Subject: T-body connector for our compact 24 kV switchgear

Hello,

We build ring main units for underground substations. We need a T-body separable connector that joins one single-core cable to one bushing. It is fitted and removed only on a dead circuit. We expect to use 30,000 a year.

The bushing is EN 50181 type C. Its cone grows from 46 to 56 mm diameter over 90 mm, then meets an earthed collar of 70 mm diameter, at least 11 mm long. The contact face stands 1.5 mm proud of the cone's tip and has an M16 thread 29 mm deep. The cable has a 240 mm² copper core and measures 30.5 mm over its insulation and about 31.5 mm over its extruded screen. Its screen wires are earthed separately.

The rating is 24 kV and 630 A, with 23 kA for 2 seconds and a 125 kV impulse. Partial discharge must stay below 10 pC at 1.73 times the voltage to earth. The core may run at 90 °C. The substations flood, so the connector must work under water. People work beside it, so every outside surface must be safe to touch while it is live.

The cable compartment is shallow. The connector may take 200 mm along the bushing's axis and 285 mm along the cable. One jointer holds it up with the cable attached, so please keep it under 2.5 kg. He has ordinary jointing tools. He must be able to check that the circuit is dead before he uncovers any live metal.

We are aiming at a works cost of €45 per kit. The maker should be a normal cable accessory firm: rubber and plastics moulding, resin casting and a machine shop in house, with suppliers for sheet metal, castings, forgings, extrusions, pressings, fasteners, heat treatment and plating.

Regards,
Switchgear purchasing

## Design

**What the brief comes down to**

- Voltage: 125 kV impulse between the core's metal and an earthed outside, in water.
- Current: 630 A continuously. For 23 kA over 2 s, copper heating from 90 to 250 °C needs 23,000 × √2 / 143 = 227 mm².
- Space: 200 by 285 mm. Mass: 2.5 kg.

**Design decisions**

1. **Solid insulation with an earthed skin.** A bare joint in a box needs about 220 mm of air at 125 kV, which is more than the compartment's 200 mm, and it fails in a flood. An unscreened rubber body is not safe to touch. So the body is solid insulation between two conductive layers: an inner screen at line voltage and an outer one at earth.

2. **Rubber, not a rigid casting.** The housing holds about 0.95 litre of material (1.66 litres of envelope less 0.71 of bores). In filled epoxy at 1.8 g/cm³, instead of rubber at about 1.2, it would add nearly 0.6 kg and take the kit past 2.5 kg. Rubber also seals by its own stretch, so no O-rings are needed. EPDM costs less than silicone and resists tearing better when it is stripped off its cores. The screens and the cap are EPDM made conductive with carbon black.

3. **Wall between the screens.** The inner screen is Ø59 in the leg and the outer screen's inside is Ø77, which leaves 9 mm. The crossbar has 9.25 mm, and the narrowest place, at the neck, 8.8 mm. The impulse stress on the smooth leg is 125 / (29.5 × ln(38.5/29.5)) = 16 kV/mm. The screen's ends are rounded at 1.5 mm and curl away from the joints, because the field gathers there.

4. **A short rear arm with its own plug.** The M16 thread must be reached from behind, so the rear arm is open and closed by an insulating plug. A second full type C cone there would be 90 mm long instead of 63.2 and make the connector 206 mm deep. The short plug makes it 179 mm. The price is a shorter insulating joint: about 55 mm at the plug against 81 mm at the bushing.

5. **Stress control inside the leg.** The cable's own screen must be cut back, and the field crowds at the cut. A stress cone below the foot would add its 55 mm and make the height 310 mm. Nested in the leg, it leaves 255.5 mm over the button. The cone laps 20 mm of cable screen and 12 mm of bared core, then flares to Ø46. An insulating sleeve is moulded round it. The bore is 27 mm on a 30.5 mm core.

6. **Copper path.** The lug is tube, 28 by 3.25 mm, with 253 mm² of metal: 2.5 A/mm² at 630 A, and above the 227 mm² for the fault. A 27 mm tube with the same bore leaves 210 mm² and fails. Pressed flat, the tube gives a palm 6.5 mm thick. Tube wastes less copper than machining from solid, which serves the cost aim.

7. **One stud for clamp and plug.** A bolt would clamp the palm but give the plug nothing to screw onto. A stud, M16 in front and M12 behind, does both. The nut at 50 Nm gives 50 / (0.2 × 0.012) = 21 kN, or 249 MPa on the M12's 84.3 mm², against 640 MPa yield for class 8.8. A conical washer keeps the preload as the joint heats and cools. A 25° cone on the stud centres the palm from up to 2.5 mm off.

8. **No stressed air.** Air round nut and lug would discharge. The lug's slope presses 1 mm into the inner screen, and a metal cup in the plug surrounds the nut. Both volumes of air are then enclosed at line voltage.

9. **A plug that starts easily.** The plug is 2 mm larger than its socket. Its taper of 10 mm in 63.2 first touches the rubber 12.6 mm from home. The stud enters the plug 13.7 mm from home, so its chamfered tip finds the hole 1.1 mm before the rubber touches. The bushing's taper of 10 in 90 would touch at 18 mm, before the thread.

10. **Proving dead.** A metal hex in the plug's rear, 12.2 mm of epoxy away from the live insert, turns the plug and serves as a capacitive test point. The conductive cap earths it in service. Pulling the cap frees the hex for a detector while all live metal stays covered.

11. **A sleeve over the sheath's end.** The housing ends above the cable's cut sheath, where a flood would get in. A cold-shrink EPDM sleeve, 32 mm in bore and 4 mm thick when relaxed, laps 20 mm of the foot, narrows over 9 mm and holds 18 mm of sheath. Mastic fills the space under it and beds the screen wires. The height becomes 255.5 + 27 = 282.5 mm. The brief doesn't give the sheath's diameter. On an assumed 38 mm the rubber is stretched by about 15%; at a modulus of about 2 MPa that is 0.3 MPa, and the sleeve squeezes the sheath with 0.3 × 3.5 / 19 = 0.055 MPa, the pressure of 5.6 m of water.

**Making 30,000 a year**

- Outer screen: injection-moulded rubber, parted through button and tab. Its Ø77 core leaves through a Ø64 opening, a stretch of 20%.
- Inner screen: moulded over three cores. Its sleeve is Ø59 and its ring 62.4 mm over the rounded corners, so it passes the same opening.
- Insulation: EPDM injected through the button between both screens, on three mandrels, and cured. The sockets widen outward, so the mandrels draw.
- Stress cone and cap: rubber moulding. The adapter sleeve is moulded onto the cone.
- Lug: tube pressed flat, pierced, rounded and tinned.
- Stud: cold-headed, threads rolled, hardened, zinc plated. At this volume heading saves the bar that turning would cut away.
- Inserts: aluminium bar, turned and knurled. Aluminium costs less than brass here and carries no load current.
- Plug body: filled epoxy, gelled under pressure round both inserts.
- Bought: M12 nut, flat and conical washers, M4 stainless screw, dome nut and two washers, ring terminal, shrink sleeve, 2.5 mm² earth lead, tie, and the cold-shrink sleeve with its mastic.

**From press to bushing**

1. Put the inner screen into the outer through the leg. Inject and cure the insulation, then test for discharge.
2. Crimp and sleeve the earth lead, tie it in a hank and screw it to the tab.
3. On site, slide the cold-shrink sleeve, still wide on its spiral support, and then the adapter on the cable. Crimp the lug, and push lug and adapter up the leg until the recess floor meets the adapter's flange.
4. Screw the stud into the bushing until it bottoms. Push the housing on until the palm lands on the contact.
5. Fit the washers and nut, at 50 Nm.
6. Screw in the plug at 30 Nm, push on the cap and earth the lead.
7. Wrap mastic from the foot down over the sheath's end and the folded-back screen wires, slide the sleeve up over the foot and pull out its support.

**Verdict against the brief**

| Target | Verdict |
|---|---|
| 200 mm along the bushing | Met: 179 mm over the cap |
| 285 mm along the cable | Met: 282.5 mm, from the button to the lower end of the sheath's sleeve |
| 2.5 kg | Met: 2.1 kg |
| Bushing and cable sizes | Met: rubber 1.5 mm under the cone, 1 mm under the collar, 3.5 mm under the core |
| 630 A, core at 90 °C | To be tested; 2.5 A/mm² in the barrel, and about 8 W lost if the lug and its joints total 20 µΩ |
| 23 kA for 2 s | Barrel sufficient by calculation; crimp and contact to be tested. Across the hole the palm has 163 mm², but about half the current has already entered the contact there |
| 125 kV impulse, 10 pC | To be tested |
| Under water | To be tested: every way into the housing is closed by squeezed rubber, and the cut end of the cable's sheath by a cold-shrink sleeve over mastic, which squeezes it by calculation as hard as 5.6 m of water. The 285 mm leaves the sleeve only 18 mm of sheath, and whether so short a hold keeps water out is to be tested. The buyer must confirm the sheath's assumed 38 mm and give the flood's depth, against which the squeeze left once the rubber has relaxed must be worked out |
| Safe to touch | The body's outside is conductive and earthed, except for the 6 mm spot of insulation that shows in the button; that spot and the screen's resistance are to be tested. The sheath's sleeve covers only earthed parts |
| Check dead while covered | Hex under the cap gives the test point with all live metal covered; the detector's signal is to be tested |
| Jointer's tools | Met: crimping tool, torque wrench, 6 mm hex key, 22 mm socket, and an 18 mm box spanner, as the stud stands 13.7 mm out of the nut |
| €45 | Not costed; EPDM, tube lug, headed stud and aluminium inserts serve it, but materials, moulding time and bought parts must be priced before release |

Weak spots still open:

- The field at the inner screen's ends is estimated at 23 to 28 kV/mm on impulse, well above the smooth wall. Before release it must be compared with the compound's impulse strength, and the ends' 1.5 mm radius enlarged if that falls short. The type test decides it.
- The plug's joint is the shortest long-term insulating face, as the price of depth. If it fails on test, the plug and its arm must grow, for which 21 mm of depth is left.
- A bushing thread deeper than 29 mm lets the stud sink, and that comes straight off the 13.7 mm that it reaches into the plug, of which 1.5 mm is chamfer. Beyond 30.1 mm the rubber also touches before the stud finds the plug. The buyer must state the greatest depth; if it is more, the stud needs a stop of its own or more length.

design.py (build123d, millimetres) builds the pieces and their assembly, and ends with product, the parts list, where each made piece names the folder of its shop programs. Its other words: bodies: what moves as one, the first standing still; joins: how the copies of a body hold; joints: a tree, each at 0 in the pose drawn; after: joints that move first; holds_by: the pair that keeps a setting, or hand, or load; flexible: thin and springy; stops: copies that meet at the end of a range; order: each copy with the way it comes from, and how far; show: about six seconds of the product at work; stands: false if it is held, hung or bolted down; mounted: what a wall, door or bench holds; comes_out: pulls right out; bends: pressed aside as the other moves; part_of: the larger machine; in_place: wound, tied or threaded where it sits; yearly: how many are made in a year; spec: the ratings, loads, sizes and flows of such a product; tools: tool points with their payload.

FILE: design.py
"""Screened T-body separable connector, 24 kV, 630 A, for an EN 50181 type C bushing."""

import math
from functools import cache

from build123d import *


# Housing. Its origin is where the axes cross; the bushing is at +x, the plug at -x.
# Rubber is drawn as moulded, so it overlaps what stretches it by its grip.
LEG = 210
FRONT, REAR = 111, 66
BAR_D, BAR_END = 77.5, 51
ARM_D = 75.5
CUFF_D, CUFF = 77, 17
STEP = 2
LEG_D, FOOT_D, NECK_IN = 81, 70, 1.25
NECK, TAPER_TOP, FOOT = 44, 65, 23
CROTCH_R, FOOT_R = 4, 2.5
SEAM_W, SEAM_H = 0.8, 0.15
BUTTON_D, BUTTON_T, BUTTON_TOP, STEM_D = 23, 3.5, 45.5, 17
PORT_D = 6  # the insulation is injected through the button
TAB_T, TAB_R, TAB_EDGE, TAB_TOP, TAB_BOTTOM = 10.5, 6.5, 0.8, 62, 29
TAB_CLAMPED = 9.4  # the washers squeeze the tab by a tenth
EARTH_Y, EARTH_Z = -45, 38
SCREEN = 2  # least wall of the outer screen
RECESS_D, RECESS = 64, 8  # the foot takes the adapter's flange, and earths it
CAP_D, CAP_T, CAP_GRIP = 74, 2.5, 1
SEAT_D = CAP_D - 2 * CAP_T + CAP_GRIP
CAP_LEAD, CAP_LEAD_L = 0.9, 1.5  # lead-in on the seat and in the skirt
MOUTH_X = CAP_T - REAR

# Compression lug for 240 mm2 and an M16 stud, pressed from tube
TUBE_D, TUBE_WALL = 28, 3.25
PALM_T, PALM_W = 2 * TUBE_WALL, math.pi * (TUBE_D - TUBE_WALL) / 2 + TUBE_WALL
PALM_ROOT, PALM_R, PALM_HOLE = -27, 22, 17
BARREL_TOP, BARREL_END = PALM_ROOT - 1.2 * TUBE_D, -112
CONTACT_X = TUBE_D / 2

# EN 50181 outer cone C; the rubber is moulded smaller across by its grip
CONE_TIP_D, CONE_FOOT_D, CONE_L, COLLAR_D, CONTACT_PROUD = 46, 56, 90, 70, 1.5
CONE_GRIP, COLLAR_GRIP = 1.5, 1
CUFF_BORE = COLLAR_D - COLLAR_GRIP
TIP_X = CONTACT_X + CONTACT_PROUD
SHOULDER_X = TIP_X + CONE_L

# Inner screen and cable bore. The palm slides freely up the throat's front wall and stops on the chamber's roof, its hole
# on the axis; the lug's smooth slope then presses 1 into the throat's rear lip, which takes its voltage
CHAMBER_D = 2 * PALM_R
RING_D, RING_REAR, RING_FRONT = 55, -9, 25
THROAT_T, THROAT_W, THROAT_R, THROAT_WALL, THROAT_END = 12.5, 43.5, 0.7, 3, -38
THROAT_X = CONTACT_X - THROAT_T / 2
SLEEVE_D, SLEEVE_TOP, SLEEVE_END = 59, -33, -130
BORE_TOP, BORE_TOP_D, BORE_FOOT_D = -52, 51, 52.5
# The screen's three ends curl away from the joints into the insulation, from just inside the bores
CURL_R, RING_CURL_D, SLEEVE_CURL_D = 1.5, 45, 51.5

# Cable adapter for a core of 30.5 over its insulation, which swells it by 1.8 more into the leg
ADAPTER_L, ADAPTER_FOOT_D, ADAPTER_TOP_D = 96, 54.5, 53.5
FLANGE_D, FLANGE_LEAD = RECESS_D + 2, 2  # the floor of the foot's recess stops on the flange
# The conductive bore lies on the cable's screen, bridges its cut, and runs on over the bared core
SCREEN_BORE, SCREEN_LAP, CUT_RAMP, CORE_BORE, CORE_LAP = 29.5, 20, 2, 27, 12
FLARE_D, FLARE_KNEE, FLARE_TOP = 46, 43, 55
LIP_T, LIP_L = 0.9, 1.5  # the sleeve ends under the horn in a lip that fills
FLARE_ROOT = SCREEN_LAP + CORE_LAP

# Cold-shrink sleeve from the housing's foot down onto the cable's sheath, drawn as shrunk
SHEATH_D = 38  # assumed; the sleeve's bore is 32 when relaxed
SEAL_LAP, SEAL_DROP, SEAL_END = 20, 9, -27
SEAL_FOOT_T, SEAL_SHEATH_T, SEAL_SLOPE = 2, 3.5, 1.7  # the wall thins where it is stretched more
# In the assembly the sleeve's lower end is at z = 0, and the housing's foot and crossbar stand above it
FOOT_Z = -SEAL_END
AXIS_Z = FOOT_Z + LEG

# Stud M16/M12, class 8.8, with ISO 7093 washer, DIN 6796 washer and ISO 4032 nut
STUD_FRONT_D, STUD_FRONT_PITCH, STUD_FRONT_L = 16, 2, 29  # as deep as the thread of cone C
STUD_D, STUD_PITCH, STUD_L, STUD_THREAD = 12, 1.75, 37, 28
PILOT_Z, PILOT_ANGLE = 1, 25
PILOT_END = PILOT_Z + (STUD_FRONT_D - STUD_D) / 2 / math.tan(math.radians(PILOT_ANGLE))
KEY_AF, KEY_DEPTH = 6, 5  # socket for an ISO 2936 hex key
WASHER_D, SPRING_D, WASHER_HOLE, WASHER_T = 37, 29, 13, 3
NUT_AF, NUT_H = 18, 10.8  # turned by a box spanner through the plug's socket
WASHER_X = CONTACT_X - PALM_T
NUT_X = WASHER_X - 2 * WASHER_T
PLUG_X = NUT_X - NUT_H

# Insulating plug, measured from the face that seats on the nut. Its nose reaches over the nut, and its
# taper is steep enough for the thread to start before the rubber grips
CUP_D, CUP = 22.5, 9.5
PLUG_L, PLUG_NOSE = PLUG_X - MOUTH_X, 0.5 - CUP
PLUG_GRIP, SOCKET_D = 2, 54
WELL_D, WELL = 35, 8
INSERT_D, INSERT_L, INSERT_R = 28, 22, 9
TAP_DRILL, TAP_DEPTH, DRILL_DEPTH = 10.2, 17, 20
WAIST_Z, WAIST_R, WAIST_DEPTH = 8, 4, 1.2
HEX_AF, HEX_L, HEX_HEAD, HEX_NECK_D, HEX_PROUD = 22, 22, 7.5, 18, 2
HEX_FACE_D = 24  # light chamfers leave 6.7 of straight flats for the socket
ANCHOR_D, ANCHOR_L, ANCHOR_R = 21, 10, 4
HEX_Z = PLUG_L + HEX_PROUD - HEX_L
PLUG_TURNS = 8

# End cap: it is crowned over the hex head, on which its socket snaps, and its pull tab points sideways
SNAP_D, SNAP_BORE, BEAD_D, SNAP_L = 30, 25, 22, 7.5
PULL_W, PULL_Y, PULL_Z, PULL_HOLE = 20, 50, 0.5, 10
CAP_OFF = 24

# Earth lead, 2.5 mm2, on a DIN 46234 terminal and an M4 screw; its free end is cut to length and earthed on site
SCREW_D, SCREW_L, HEAD_D, HEAD_H = 4, 16, 8, 3.1
DOME_AF, DOME_HEX, DOME_D, DOME_H, DOME_THREAD = 7, 3.2, 6.5, 8, 4.8
EYE_D, EYE_HOLE, EYE_T = 8, 4.3, 0.8
SHIM_D, SHIM_T = 9, 0.8
CRIMP_D, CRIMP_FROM, CRIMP_TO = 3.9, 7, 12
LEAD_D, STRANDS_D = 3.6, 2.3
SHRINK_T, SHRINK_FROM, SHRINK_TO = 0.5, 5, 23  # the sleeve's long taper is drawn short
EYE_X = TAB_CLAMPED / 2 + SHIM_T
LEAD_X = EYE_X + CRIMP_D / 2
# The hank: (x, z) of each bight from the tie round and back; each lies a layer further out
BIGHTS = [
    [(-6, 89), (-17, 94), (-30, 99), (-41, 104), (-45, 110), (-40, 115), (-30, 111), (-19, 104)],
    [(-3, 95), (8, 89), (18, 85), (28, 80), (33, 74), (28, 69), (18, 76), (8, 84)],
    [(-6, 90), (-19, 95), (-34, 100), (-43, 105), (-46, 112), (-40, 117), (-28, 114), (-15, 107)],
    [(-1, 99), (14, 90), (28, 83), (35, 76), (35, 69), (27, 67), (16, 74), (5, 83)],
    [(-6, 90), (-16, 96), (-29, 102), (-40, 107), (-44, 114), (-39, 121), (-29, 120), (-16, 112)],
    [(0, 101), (12, 95), (25, 90), (35, 84), (38, 77), (33, 71), (23, 74), (11, 83), (-7, 94)],
]
LAYER = 2.1
TIE_X, TIE_Z, TIE_LEAN = -3, 95, 30
TIE_W, TIE_T, TAIL_D = 2.2, 0.8, 1.6
TIE_LOOP = [(-6.7, 0), (0, 1), (4.5, 3), (6.7, 5), (-2.7, 6), (-5.8, 4)]  # across the hank, layer
KNOT, TWIST_END, TAIL_ENDS = (0, 102), (6, 107), [(15, 116), (-4, 106)]


def outline(points, plane=Plane.XZ):
    """A face through (u, v) points; a third number rounds that corner."""
    with BuildSketch(plane) as sketch:
        with BuildLine():
            Polyline([p[:2] for p in points], close=True)
        make_face()
        for u, v, radius in (p for p in points if len(p) == 3):
            fillet(sketch.vertices().sort_by_distance((u, v, 0))[0], radius)
    return sketch.sketch.face()


def flattened(rounds, flats, x):
    """A round bar through (z, d) that runs into a flat one through (z, thick, wide, corner) about x."""
    turns = [quarter + side for quarter in range(0, 450, 90) for side in (-4, 4)][:9]
    with BuildPart() as bar:
        for z, d in rounds:
            with BuildSketch(Plane.XY.offset(z)):
                Circle(d / 2)
        loft(ruled=True)
        # The last round again, with an arc for each side and corner of the flat
        add(Face(Wire([Edge.make_circle(d / 2, Plane.XY.offset(z), a, b) for a, b in zip(turns, turns[1:])])), clean=False)
        for z, thick, wide, corner in flats:
            with BuildSketch(Plane((x, 0, z))):
                RectangleRounded(thick, wide, corner)
        loft(ruled=True)
    return bar.part


@cache
def tee(inside=False):
    """The solid T that the outer screen's outside, or its inside, encloses."""
    seat, bar, leg = (d / 2 - (SCREEN if inside else 0) for d in (SEAT_D, BAR_D, LEG_D))
    rim = CUFF - REAR
    if inside:
        foot = [(0, RECESS - LEG), (RECESS_D / 2, RECESS - LEG), (RECESS_D / 2, FOOT - LEG)]
        arms = [(MOUTH_X, seat), (rim + STEP / 2, seat), (rim + 2.5 * STEP, bar), (BAR_END - 3 * STEP, bar),
                (BAR_END + STEP, CUFF_BORE / 2), (SHOULDER_X, CUFF_BORE / 2), (SHOULDER_X, 0)]
    else:
        foot = [(0, -LEG), (FOOT_D / 2, -LEG, FOOT_R), (FOOT_D / 2, FOOT - LEG)]
        arms = [(MOUTH_X, seat - CAP_LEAD), (MOUTH_X + CAP_LEAD_L, seat), (rim, seat), (rim, CAP_D / 2),
                (rim + 1.5 * STEP, bar), (BAR_END, bar), (BAR_END + STEP, ARM_D / 2),
                (FRONT - CUFF - STEP, ARM_D / 2), (FRONT - CUFF, CUFF_D / 2), (FRONT, CUFF_D / 2, 1), (FRONT, 0)]
    with BuildPart() as body:
        revolve(outline([(MOUTH_X, 0), *arms]), Axis.X)
        revolve(outline([*foot, (leg, TAPER_TOP - LEG), (leg, -NECK), (bar - NECK_IN, 0), (0, 0)]), Axis.Z)
        fillet(body.edges().filter_by(GeomType.BSPLINE), CROTCH_R)
    return body.part


@cache
def bushing_socket():
    tip, foot, collar = (CONE_TIP_D - CONE_GRIP) / 2, (CONE_FOOT_D - CONE_GRIP) / 2, CUFF_BORE / 2
    with BuildPart() as room:
        revolve(outline([(0, 0), (0, CHAMBER_D / 2), (TIP_X, tip), (SHOULDER_X, foot, 1.5),
                         (SHOULDER_X, collar), (FRONT, collar), (FRONT, 0)]), Axis.X)
    return room.part


@cache
def plug_socket():
    with BuildPart() as room:
        revolve(outline([(0, 0), (0, CHAMBER_D / 2), (PLUG_X - PLUG_NOSE, CHAMBER_D / 2),
                         (MOUTH_X, SOCKET_D / 2), (MOUTH_X, 0)]), Axis.X)
    return room.part


@cache
def cable_bore():
    with BuildPart() as room:
        add(flattened([(RECESS - LEG, BORE_FOOT_D), (BORE_TOP, BORE_TOP_D)],
                      [(z, THROAT_T, THROAT_W, THROAT_R) for z in (THROAT_END, 0)], THROAT_X))
        with BuildSketch(Plane.XY.offset(-LEG)):
            Circle(RECESS_D / 2)
        extrude(amount=RECESS)
    return room.part


@cache
def port():
    with BuildPart() as room:
        with BuildSketch(Plane.XY.offset(BUTTON_TOP)):
            Circle(PORT_D / 2)
        extrude(amount=RING_D / 2 + SCREEN - BUTTON_TOP)
    return room.part


@cache
def live_room():
    """All that lies within the inner screen's outside."""
    ring, sleeve, root = RING_CURL_D / 2, SLEEVE_CURL_D / 2, CURL_R + 0.5
    with BuildPart() as room:
        revolve(outline([(0, SLEEVE_END + root), (sleeve, SLEEVE_END + root), (sleeve, SLEEVE_END, CURL_R),
                         (SLEEVE_D / 2, SLEEVE_END, 2), (SLEEVE_D / 2, SLEEVE_TOP, 8), (0, SLEEVE_TOP)]), Axis.Z)
        with BuildSketch(Plane((THROAT_X, 0, 0))):
            RectangleRounded(THROAT_T + 2 * THROAT_WALL, THROAT_W + 2 * THROAT_WALL, THROAT_WALL + 2)
        extrude(amount=THROAT_END - THROAT_WALL)
        revolve(outline([(RING_REAR + root, 0), (RING_REAR + root, ring), (RING_REAR, ring, CURL_R), (RING_REAR, RING_D / 2, 3),
                         (RING_FRONT, RING_D / 2, 3), (RING_FRONT, ring, CURL_R), (RING_FRONT - root, ring), (RING_FRONT - root, 0)]), Axis.X)
    return room.part


def earth_tab():
    root, nose, hole_z = 2 - FOOT_D / 2, EARTH_Y - TAB_R, EARTH_Z - LEG
    with BuildPart() as tab:
        extrude(outline([(root, TAB_TOP - LEG), (-LEG_D / 2 - 1, TAB_TOP - LEG, 1), (nose, hole_z + 2, TAB_R),
                         (nose, hole_z - TAB_R, TAB_R), (root, TAB_BOTTOM - LEG)], Plane.YZ), TAB_T / 2, both=True)
        fillet(tab.faces().filter_by(Axis.X).edges(), TAB_EDGE)
        with Locations((0, EARTH_Y, hole_z)):
            Cylinder(EYE_HOLE / 2, TAB_T, rotation=(0, 90, 0), mode=Mode.SUBTRACT)
    return tab.part


@cache
def skin():
    """All that lies within the outer screen's outside."""
    stem, under = STEM_D / 2, BUTTON_TOP - BUTTON_T
    with BuildPart() as body:
        add(tee())
        # Filling button on a flared stem
        revolve(outline([(0, BAR_D / 2 - 3), (stem + 5, BAR_D / 2 - 3), (stem, BAR_D / 2 + 0.5, 2), (stem, under),
                         (BUTTON_D / 2, under, 1.2), (BUTTON_D / 2, BUTTON_TOP, 2), (0, BUTTON_TOP)]), Axis.Z)
        add(earth_tab())
        # Seam over the crossbar and down the leg, where the mould parts
        revolve(outline([(-SEAM_W, BAR_D / 2 - SEAM_H), (0, BAR_D / 2 + SEAM_H), (SEAM_W, BAR_D / 2 - SEAM_H)]), Axis.X)
        for z, r in ((0, BAR_D / 2 - NECK_IN), (-NECK, LEG_D / 2), (TAPER_TOP - LEG, LEG_D / 2)):
            ridge = [(SEAM_W, r - SEAM_H), (0, r + SEAM_H), (-SEAM_W, r - SEAM_H)]
            with BuildSketch(Plane.XY.offset(z)):
                Polygon(ridge + [(-x, -y) for x, y in ridge], align=None)
        loft(ruled=True)
    return body.part


def make_outer_screen():
    with BuildPart() as screen:
        add(skin())
        for room in (tee(inside=True), bushing_socket(), cable_bore(), port()):
            add(room, mode=Mode.SUBTRACT)
    return screen.part


def make_inner_screen():
    with BuildPart() as screen:
        add(live_room())
        for room in (bushing_socket(), plug_socket(), cable_bore()):
            add(room, mode=Mode.SUBTRACT)
    return screen.part


def make_insulation():
    with BuildPart() as insulation:
        add([tee(inside=True), port()])
        for room in (live_room(), bushing_socket(), plug_socket(), cable_bore()):
            add(room, mode=Mode.SUBTRACT)
    return insulation.part


def adapter_body():
    flange = FLANGE_D / 2
    with BuildPart() as body:
        revolve(outline([(SCREEN_BORE / 2, 0, 1.5), (flange, 0, 1.5), (flange, RECESS - FLANGE_LEAD), (flange - FLANGE_LEAD, RECESS),
                         (ADAPTER_FOOT_D / 2, RECESS), (ADAPTER_TOP_D / 2, ADAPTER_L, 3), (CORE_BORE / 2, ADAPTER_L),
                         (CORE_BORE / 2, SCREEN_LAP), (SCREEN_BORE / 2, SCREEN_LAP - CUT_RAMP)]), Axis.Z)
    return body.part


def earthed_zone():
    """The adapter's conductive part: a flange, and a horn that curves away from the core beyond the screen's cut."""
    bore, flare = CORE_BORE / 2, FLARE_D / 2
    with BuildPart() as zone:
        revolve(outline([(0, 0), (FOOT_D / 2, 0), (FOOT_D / 2, RECESS), (flare, RECESS, 1), (flare, FLARE_TOP, 1.5),
                         (bore + 2.5, FLARE_KNEE, 25), (bore + LIP_T, FLARE_ROOT + LIP_L), (bore, FLARE_ROOT),
                         (0, FLARE_ROOT)]), Axis.Z)
    return zone.part


def make_stress_cone():
    with BuildPart() as cone:
        add(adapter_body())
        add(earthed_zone(), mode=Mode.INTERSECT)
    return cone.part


def make_adapter_sleeve():
    with BuildPart() as sleeve:
        add(adapter_body())
        add(earthed_zone(), mode=Mode.SUBTRACT)
    return sleeve.part


def make_sheath_sleeve():
    foot, sheath = FOOT_D / 2, SHEATH_D / 2
    with BuildPart() as sleeve:
        revolve(outline([(foot, SEAL_LAP), (foot, 0), (sheath, -SEAL_DROP), (sheath, SEAL_END),
                         (sheath + SEAL_SHEATH_T, SEAL_END), (sheath + SEAL_SHEATH_T, -SEAL_DROP - SEAL_SLOPE),
                         (foot + SEAL_FOOT_T, -SEAL_SLOPE), (foot + SEAL_FOOT_T, SEAL_LAP)]), Axis.Z)
    return sleeve.part


def make_cable_lug():
    bore, palm_x = TUBE_D - 2 * TUBE_WALL, CONTACT_X - PALM_T / 2
    with BuildPart() as lug:
        add(flattened([(BARREL_END, TUBE_D), (BARREL_TOP, TUBE_D)],
                      [(z, PALM_T, PALM_W, 0.3) for z in (PALM_ROOT, PALM_R + 1)], palm_x))
        add(flattened([(BARREL_END, bore), (BARREL_TOP, bore)],
                      [(PALM_ROOT - 0.7, 0.15, PALM_W - PALM_T, 0.05)], palm_x), mode=Mode.SUBTRACT)
        with BuildSketch(Plane.YZ):
            Rectangle(3 * PALM_R, 2 * PALM_R, align=(Align.CENTER, Align.MIN))
            Circle(PALM_R, mode=Mode.SUBTRACT)
            Circle(PALM_HOLE / 2)
        extrude(amount=TUBE_D, mode=Mode.SUBTRACT)
    return lug.part


def make_stud():
    """It bottoms in the bushing, whose contact is at z = 0. The M16 thread runs through, with no run-out, into a cone
    that centres the palm and ends within it, so the nut clamps the palm alone."""
    front, rear = STUD_FRONT_D / 2, STUD_D / 2
    with BuildPart() as stud:
        revolve(outline([(0, -STUD_FRONT_L), (front - 1.5, -STUD_FRONT_L), (front, 1.5 - STUD_FRONT_L), (front, PILOT_Z),
                         (rear, PILOT_END), (rear, STUD_L - 1.5), (rear - 1.5, STUD_L), (0, STUD_L)]), Axis.Z)
        with BuildSketch(Plane.XY.offset(STUD_L)):
            RegularPolygon(KEY_AF / 2, 6, major_radius=False)
        extrude(amount=-KEY_DEPTH, mode=Mode.SUBTRACT)
    return stud.part


def insert_blank():
    """The live insert's outside, domed toward the earthed hex."""
    # The knurl between rim and waist carries the torque; it is drawn smooth
    with BuildPart() as blank:
        revolve(outline([(0, -CUP), (INSERT_D / 2 - 0.3, -CUP), (INSERT_D / 2, 0.3 - CUP),
                         (INSERT_D / 2, INSERT_L, INSERT_R), (0, INSERT_L)]), Axis.Z)
        with Locations((0, 0, WAIST_Z)):
            Torus(INSERT_D / 2 - WAIST_DEPTH + WAIST_R, WAIST_R, mode=Mode.SUBTRACT)
    return blank.part


def make_threaded_insert():
    """Its cup screens the air round the nut, on which the cup's floor seats."""
    with BuildPart() as insert:
        add(insert_blank())
        revolve(outline([(0, -CUP), (CUP_D / 2, -CUP), (CUP_D / 2, 0), (STUD_D / 2, 0), (STUD_D / 2, TAP_DEPTH),
                         (TAP_DRILL / 2, TAP_DEPTH), (TAP_DRILL / 2, DRILL_DEPTH), (0, DRILL_DEPTH)]), Axis.Z, mode=Mode.SUBTRACT)
    return insert.part


def hexagon(across, height, face_d):
    """A hexagon on z = 0, its corners chamfered at 30 degrees outside face_d on both faces."""
    face, drop = face_d / 2, 2 * math.tan(math.radians(30))
    with BuildPart() as prism:
        with BuildSketch():
            RegularPolygon(across / 2, 6, major_radius=False)
        extrude(amount=height)
        revolve(outline([(0, 0), (face, 0), (face + 2, drop), (face + 2, height - drop),
                         (face, height), (0, height)]), Axis.Z, mode=Mode.INTERSECT)
    return prism.part


def make_hex_insert():
    # The knurl on the domed anchor carries the torque; it is drawn smooth
    with BuildPart() as insert:
        revolve(outline([(0, 0), (ANCHOR_D / 2, 0, ANCHOR_R), (ANCHOR_D / 2, ANCHOR_L), (HEX_NECK_D / 2, ANCHOR_L),
                         (HEX_NECK_D / 2, HEX_L), (0, HEX_L)]), Axis.Z)
        with Locations((0, 0, HEX_L - HEX_HEAD)):
            add(hexagon(HEX_AF, HEX_HEAD, HEX_FACE_D))
    return insert.part


def make_plug_body():
    tip, foot = (CHAMBER_D + PLUG_GRIP) / 2, (SOCKET_D + PLUG_GRIP) / 2
    with BuildPart() as plug:
        revolve(outline([(0, PLUG_NOSE), (tip, PLUG_NOSE, 1.5), (foot, PLUG_L, 1),
                         (WELL_D / 2 + 0.5, PLUG_L, 1), (WELL_D / 2, PLUG_L - WELL, 1), (0, PLUG_L - WELL)]), Axis.Z)
        add(insert_blank(), mode=Mode.SUBTRACT)
        add(Pos(Z=HEX_Z) * make_hex_insert(), mode=Mode.SUBTRACT)
    return plug.part


def make_end_cap():
    skirt, bore, rim = CAP_D / 2, CAP_D / 2 - CAP_T, CAP_T - CUFF
    crown, bead = HEX_PROUD + CAP_T, HEX_PROUD - HEX_HEAD
    ramp = (SNAP_BORE - BEAD_D) / 2  # the bead goes on and lets go at 45 degrees
    with BuildPart() as cap:
        revolve(outline([(0, crown), (SNAP_BORE / 2, crown, 100), (skirt, CAP_T, 1.5), (skirt, rim), (bore + CAP_LEAD, rim),
                         (bore, rim + CAP_LEAD_L), (bore, 0), (SNAP_D / 2, 0, 0.5), (SNAP_D / 2, -SNAP_L, 0.5),
                         (SNAP_BORE / 2, -SNAP_L), (BEAD_D / 2, bead - 0.5), (BEAD_D / 2, bead), (SNAP_BORE / 2, bead + ramp),
                         (SNAP_BORE / 2, HEX_PROUD, 0.5), (0, HEX_PROUD)]), Axis.Z)
        with BuildSketch(Plane.XY.offset(PULL_Z)):
            SlotCenterToCenter(2 * PULL_Y, PULL_W, rotation=90)
            split(bisect_by=Plane.ZX)
            Circle(skirt - 1, mode=Mode.SUBTRACT)
            with Locations((0, PULL_Y)):
                Circle(PULL_HOLE / 2, mode=Mode.SUBTRACT)
        extrude(amount=-CAP_T)
    return cap.part


def make_washer(d, hole, thick):
    with BuildPart() as washer:
        with BuildSketch():
            Circle(d / 2)
            Circle(hole / 2, mode=Mode.SUBTRACT)
        extrude(amount=thick)
    return washer.part


def make_clamp_nut():
    with BuildPart() as nut:
        add(hexagon(NUT_AF, NUT_H, NUT_AF - 0.4))
        Hole(STUD_D / 2)
    return nut.part


def make_earth_screw():
    shank = SCREW_D / 2
    with BuildPart() as screw:
        revolve(outline([(0, -SCREW_L), (shank - 0.5, -SCREW_L), (shank, 0.5 - SCREW_L), (shank, 0),
                         (HEAD_D / 2, 0), (HEAD_D / 2, HEAD_H, 1.8), (0, HEAD_H)]), Axis.Z)
        for plane in (Plane.XZ, Plane.YZ):  # cross recess
            extrude(outline([(-2.2, HEAD_H), (-0.6, 0.8), (0.6, 0.8), (2.2, HEAD_H)], plane), 0.45, both=True, mode=Mode.SUBTRACT)
    return screw.part


def make_dome_nut():
    with BuildPart() as nut:
        add(hexagon(DOME_AF, DOME_HEX, DOME_AF - 0.4))
        revolve(outline([(0, DOME_HEX), (DOME_D / 2, DOME_HEX), (DOME_D / 2, DOME_H, 3), (0, DOME_H)]), Axis.Z)
        Cylinder(SCREW_D / 2, DOME_THREAD, align=(Align.CENTER, Align.CENTER, Align.MIN), mode=Mode.SUBTRACT)
    return nut.part


def make_ring_terminal():
    with BuildPart() as terminal:
        with BuildSketch(Plane.YZ.offset(-CRIMP_D / 2)):
            Circle(EYE_D / 2)
            Polygon((-2.5, 0), (2.5, 0), (1, CRIMP_FROM), (-1, CRIMP_FROM), align=None)
            Circle(EYE_HOLE / 2, mode=Mode.SUBTRACT)
        extrude(amount=EYE_T)
        with BuildSketch(Plane.XY.offset(CRIMP_FROM)):
            Circle(CRIMP_D / 2)
            Circle(STRANDS_D / 2, mode=Mode.SUBTRACT)
        extrude(amount=CRIMP_TO - CRIMP_FROM)
    return terminal.part


def make_shrink_sleeve():
    tube = [(z, CRIMP_D + 2 * SHRINK_T) for z in (SHRINK_TO, CRIMP_FROM - SHRINK_T)]
    with BuildPart() as sleeve:
        add(flattened(tube, [(SHRINK_FROM, EYE_T + 2 * SHRINK_T, CRIMP_D + 2 * SHRINK_T, SHRINK_T)], (EYE_T - CRIMP_D) / 2))
        add(make_ring_terminal(), mode=Mode.SUBTRACT)
        with BuildSketch(Plane.XY.offset(CRIMP_FROM)):
            Circle(LEAD_D / 2)
        extrude(amount=SHRINK_TO, mode=Mode.SUBTRACT)
    return sleeve.part


def lead_path():
    """From the sleeve's mouth round the hank, about the terminal's barrel axis."""
    hank = [(x - LEAD_X, -LAYER * (n + k / 8), z - EARTH_Z) for n, bight in enumerate(BIGHTS) for k, (x, z) in enumerate(bight)]
    points = [Vector(p) for p in [(0, 0, SHRINK_TO), (-1, 0, SHRINK_TO + 9), (-5, 0, SHRINK_TO + 18), *hank]]
    return Edge.make_spline(points, [Vector(0, 0, 1), (points[-1] - points[-2]).normalized()], scale=False)


def make_earth_lead():
    path, spans = lead_path(), 4 * len(BIGHTS)
    with BuildPart() as lead:
        with BuildSketch(Plane.XY.offset(SHRINK_TO)):
            Circle(LEAD_D / 2)
        sweep(path=Wire([path.trim(k / spans, (k + 1) / spans) for k in range(spans)]))
        revolve(outline([(0, CRIMP_FROM), (STRANDS_D / 2, CRIMP_FROM), (STRANDS_D / 2, CRIMP_TO),
                         (LEAD_D / 2, CRIMP_TO), (LEAD_D / 2, SHRINK_TO), (0, SHRINK_TO)]), Axis.Z)
    return lead.part


def make_twist_tie():
    lean = math.radians(TIE_LEAN)
    across = Plane((0, 0, 0), x_dir=(math.sin(lean), 0, math.cos(lean)), z_dir=(math.cos(lean), 0, -math.sin(lean)))
    knot, fork, *ends = (Vector(x - TIE_X, -6.5 * LAYER, z - TIE_Z) for x, z in (KNOT, TWIST_END, *TAIL_ENDS))
    with BuildPart() as tie:
        with BuildSketch(across):
            strands = Polygon([(v, layer * LAYER) for v, layer in TIE_LOOP], align=None)
            offset(strands, LEAD_D / 2 + TIE_T)
            offset(strands, LEAD_D / 2, mode=Mode.SUBTRACT)
        extrude(amount=TIE_W / 2, both=True)
        with BuildSketch(Plane(knot, z_dir=fork - knot), mode=Mode.PRIVATE) as pair:
            Ellipse(TAIL_D, 0.6 * TAIL_D)
        add(Solid.extrude_linear_with_rotation(pair.sketch.face(), knot, fork - knot, 360))
        with Locations(knot, fork):
            Sphere(TAIL_D + 0.2)
        for end in ends:
            with BuildSketch(Plane(fork, z_dir=end - fork)):
                Circle(TAIL_D / 2)
            extrude(amount=(end - fork).length)
    return tie.part


def rearward(x):
    """A place on the crossbar's axis, with the piece's z toward the plug's end."""
    return Location((x, 0, AXIS_Z), (0, -90, 0))


def on_screw(x):
    """A place on the earth screw's axis, with the piece's z away from the tab."""
    return Location((x, EARTH_Y, FOOT_Z + EARTH_Z), (0, math.copysign(90, x), 0))


if __name__ == "__main__":
    crossing, barrel = Location((0, 0, AXIS_Z)), Location((LEAD_X, EARTH_Y, FOOT_Z + EARTH_Z))
    at_foot = Location((0, 0, FOOT_Z))
    earth_washer = make_washer(SHIM_D, EYE_HOLE, SHIM_T)
    assembly = Compound(children=[
        crossing * make_outer_screen(),  # Outer screen-1
        crossing * make_insulation(),  # Insulation-1
        crossing * make_inner_screen(),  # Inner screen-1
        crossing * make_cable_lug(),  # Cable lug-1
        at_foot * make_stress_cone(),  # Stress cone-1
        at_foot * make_adapter_sleeve(),  # Adapter sleeve-1
        rearward(CONTACT_X) * make_stud(),  # Stud-1
        rearward(WASHER_X) * make_washer(WASHER_D, WASHER_HOLE, WASHER_T),  # Flat washer-1
        rearward(WASHER_X - WASHER_T) * make_washer(SPRING_D, WASHER_HOLE, WASHER_T),  # Conical washer-1
        rearward(NUT_X) * make_clamp_nut(),  # Clamp nut-1
        rearward(PLUG_X) * make_threaded_insert(),  # Threaded insert-1
        rearward(PLUG_X) * make_plug_body(),  # Plug body-1
        rearward(PLUG_X - HEX_Z) * make_hex_insert(),  # Hex insert-1
        rearward(MOUTH_X) * make_end_cap(),  # End cap-1
        *[on_screw(side * TAB_CLAMPED / 2) * earth_washer for side in (1, -1)],  # Earth washer
        on_screw(EYE_X + EYE_T) * make_earth_screw(),  # Earth screw-1
        on_screw(-EYE_X) * make_dome_nut(),  # Dome nut-1
        barrel * make_ring_terminal(),  # Ring terminal-1
        barrel * make_shrink_sleeve(),  # Shrink sleeve-1
        barrel * make_earth_lead(),  # Earth lead-1
        Location((TIE_X, EARTH_Y, FOOT_Z + TIE_Z)) * make_twist_tie(),  # Twist tie-1
        at_foot * make_sheath_sleeve(),  # Sheath sleeve-1
    ])

BACK, FORTH, BELOW = [-1, 0, 0], [1, 0, 0], [0, 0, -1]
product = {
    "name": "Screened T-body separable connector, 24 kV 630 A",
    "yearly": 30000,
    "pieces": {
        # Screens, stress cone and cap are of EPDM made conductive with carbon black
        "Outer screen": {"folder": "outer_screen", "material": "rubber EPDM", "finish": "black rubber"},
        "Inner screen": {"folder": "inner_screen", "material": "rubber EPDM", "finish": "black rubber"},
        "Stress cone": {"folder": "stress_cone", "material": "rubber EPDM", "finish": "black rubber"},
        "End cap": {"folder": "end_cap", "material": "rubber EPDM", "finish": "black rubber"},
        "Insulation": {"folder": "insulation", "material": "rubber EPDM", "finish": "grey rubber"},
        "Adapter sleeve": {"folder": "adapter_sleeve", "material": "rubber EPDM", "finish": "grey rubber"},
        "Cable lug": {"folder": "cable_lug", "material": "copper ETP", "finish": "tin"},
        "Stud": {"folder": "stud", "material": "bolt steel 23MnB4", "finish": "zinc steel", "threads": [
            {"male": True, "d": STUD_FRONT_D, "pitch": STUD_FRONT_PITCH, "from": [0, 0, -STUD_FRONT_L], "to": [0, 0, PILOT_Z]},
            {"male": True, "d": STUD_D, "pitch": STUD_PITCH, "from": [0, 0, STUD_L - STUD_THREAD], "to": [0, 0, STUD_L]}]},
        "Plug body": {"folder": "plug_body", "material": "cast epoxy", "finish": "#8a3b24 plastic"},
        "Threaded insert": {"folder": "threaded_insert", "material": "aluminium 6061-T6", "finish": "aluminium", "threads": [
            {"male": False, "d": STUD_D, "pitch": STUD_PITCH, "from": [0, 0, 0], "to": [0, 0, TAP_DEPTH]}]},
        "Hex insert": {"folder": "hex_insert", "material": "aluminium 6061-T6", "finish": "aluminium"},
        "Flat washer": {"bought": "large washer ISO 7093 M12", "material": "steel C45", "finish": "zinc steel"},
        # The conical washer is 3.95 high when free and keeps a little of its dish under the nut; drawn flat
        "Conical washer": {"bought": "conical spring washer DIN 6796 M12", "material": "spring steel", "finish": "zinc steel"},
        "Clamp nut": {"bought": "ISO4032 M12", "finish": "zinc steel"},
        "Earth washer": {"bought": "ISO7089 M4", "finish": "stainless steel"},
        "Earth screw": {"bought": "ISO7045 M4x16", "finish": "stainless steel"},
        "Dome nut": {"bought": "DIN1587 M4", "finish": "stainless steel"},
        "Ring terminal": {"bought": "crimp ring terminal DIN 46234 4-2.5", "material": "copper", "finish": "tin"},
        "Shrink sleeve": {"bought": "heat-shrink sleeve 4.8/2.4", "material": "LDPE", "finish": "black plastic", "flexible": True},
        # Copper strands and their PVC cover are one solid, and so are the tie's steel wire and its cover
        "Earth lead": {"bought": "stranded copper cable H07V-K 2.5 mm2", "material": "copper", "finish": "#eccb1c plastic", "grams": 22},
        "Twist tie": {"bought": "plastic-covered wire twist tie", "material": "PVC", "finish": "white plastic", "flexible": True},
        # Its mastic, about 20 g, is weighed with it but not drawn
        "Sheath sleeve": {"bought": "cold-shrink sleeve EPDM, 32 mm relaxed bore, with sealing mastic", "material": "rubber EPDM",
                          "finish": "black rubber", "flexible": True, "grams": 51},
    },
    "bodies": {
        "housing": ["Outer screen-1"],
        "plug": ["Plug body-1", "Threaded insert-1", "Hex insert-1"],
        "cap": ["End cap-1"],
    },
    "joins": [
        ["Insulation-1", "Outer screen-1", "overmould"],
        ["Insulation-1", "Inner screen-1", "overmould"],
        ["Adapter sleeve-1", "Stress cone-1", "overmould"],
        ["Adapter sleeve-1", "Insulation-1", "press"],
        ["Stress cone-1", "Outer screen-1", "press"],
        ["Plug body-1", "Threaded insert-1", "overmould"],
        ["Plug body-1", "Hex insert-1", "overmould"],
        ["Ring terminal-1", "Earth lead-1", "crimp"],
        ["Shrink sleeve-1", "Ring terminal-1", "press"],  # shrunk on by heat
        ["Twist tie-1", "Earth lead-1", "tie"],
        ["Sheath sleeve-1", "Outer screen-1", "press"],  # shrinks on when its support is pulled out
    ],
    "joints": [
        {"name": "cap", "type": "slide", "on": "housing", "moves": "cap", "at": [MOUTH_X, 0, AXIS_Z], "axis": BACK,
         "range": [0, CAP_OFF], "comes_out": True, "holds_by": ["End cap-1", "Outer screen-1"]},
        # Eight turns free the thread; the straight pull that then takes the plug out is left off
        {"name": "plug", "type": "screw", "on": "housing", "moves": "plug", "at": [PLUG_X, 0, AXIS_Z], "axis": BACK,
         "pitch": STUD_PITCH, "range": [0, 360 * PLUG_TURNS], "comes_out": True, "after": {"cap": CAP_OFF}},
    ],
    "stops": [
        {"joint": "cap", "at": 0, "between": ["End cap-1", "Outer screen-1"]},
        {"joint": "plug", "at": 0, "between": ["Threaded insert-1", "Clamp nut-1"]},
    ],
    "bends": [["End cap-1", "Hex insert-1"]],
    "order": [
        {"put": ["Outer screen-1"]},
        {"put": ["Inner screen-1"], "from": BELOW, "travel": 240},
        {"put": ["Insulation-1"], "in_place": "poured"},  # injected through the button and cured
        {"group": "lead", "steps": [
            {"put": ["Earth lead-1"]},
            {"put": ["Ring terminal-1"], "from": BELOW, "travel": 10},
            {"put": ["Shrink sleeve-1"], "in_place": "threaded"},  # threaded on wide, then shrunk by heat
            {"put": ["Twist tie-1"], "in_place": "tied"}]},
        {"put": ["Earth washer-1"], "from": FORTH, "travel": 50},
        {"put": ["@lead"], "from": [0, -1, 0], "travel": 40},
        {"put": ["Earth screw-1"], "from": FORTH, "travel": 50},
        {"put": ["Earth washer-2"], "from": BACK, "travel": 50},
        {"put": ["Dome nut-1"], "from": BACK, "travel": 50},
        # Lug and adapter go in together, on the installation's cable, which is not drawn
        {"put": ["Cable lug-1"], "from": BELOW, "travel": 240},
        # The sleeve is moulded onto the cone, not pushed on
        {"group": "adapter", "steps": [{"put": ["Stress cone-1"]}, {"put": ["Adapter sleeve-1"], "from": [0, 0, 1], "travel": 50}]},
        {"put": ["@adapter"], "from": BELOW, "travel": 100},
        # The stud is screwed into the bushing first, and the housing is pushed over both
        {"put": ["Stud-1"], "from": FORTH, "travel": 140},
        {"put": ["Flat washer-1"], "from": BACK, "travel": 80},
        {"put": ["Conical washer-1"], "from": BACK, "travel": 80},
        {"put": ["Clamp nut-1"], "from": BACK, "travel": 80},
        # The body is cast round both inserts, not pushed on
        {"group": "plug", "steps": [{"put": ["Threaded insert-1", "Hex insert-1"]}, {"put": ["Plug body-1"], "from": BACK, "travel": 70}]},
        {"put": ["@plug"], "from": BACK, "travel": 70},
        {"put": ["End cap-1"], "from": BACK, "travel": 20},
        # The sleeve waits on the cable, held wide, and is slid up over the foot before it shrinks
        {"put": ["Sheath sleeve-1"], "from": BELOW, "travel": 60},
    ],
    "show": [
        {"move": {"cap": CAP_OFF}, "seconds": 1},
        {"move": {"plug": 360 * PLUG_TURNS}, "seconds": 2},
        {"move": {"plug": 0}, "seconds": 2},
        {"move": {"cap": 0}, "seconds": 1},
    ],
    "stands": False,
    "part_of": "medium-voltage switchgear with a type C bushing",
    "mounted": ["Stud-1"],  # the bushing also bears the lug's palm and the insulation's socket
    "spec": {
        "mates": [["Insulation-1", "elbow C", [SHOULDER_X, 0, AXIS_Z], FORTH], ["Cable lug-1", "lug M16"], ["Stud-1", "M16"]],
        # Cap, plug, nut and washers all come off before the housing is pulled
        "swap": {"pull": BACK, "grip": "Outer screen-1", "release": "plug", "live": False, "tools": True},
        "volts": 24000, "amps": 630, "hz": 50, "ka": 23, "bil_kv": 125, "watts_lost": 8, "ip": 68, "grams": 2105,
        # The plug's torque, and the pull on the stud of the nut at 50 Nm
        "loads": [{"joint": "plug", "newton_metres": 30}, {"on": "Stud-1", "newtons": 21000, "way": BACK}],
    },
}
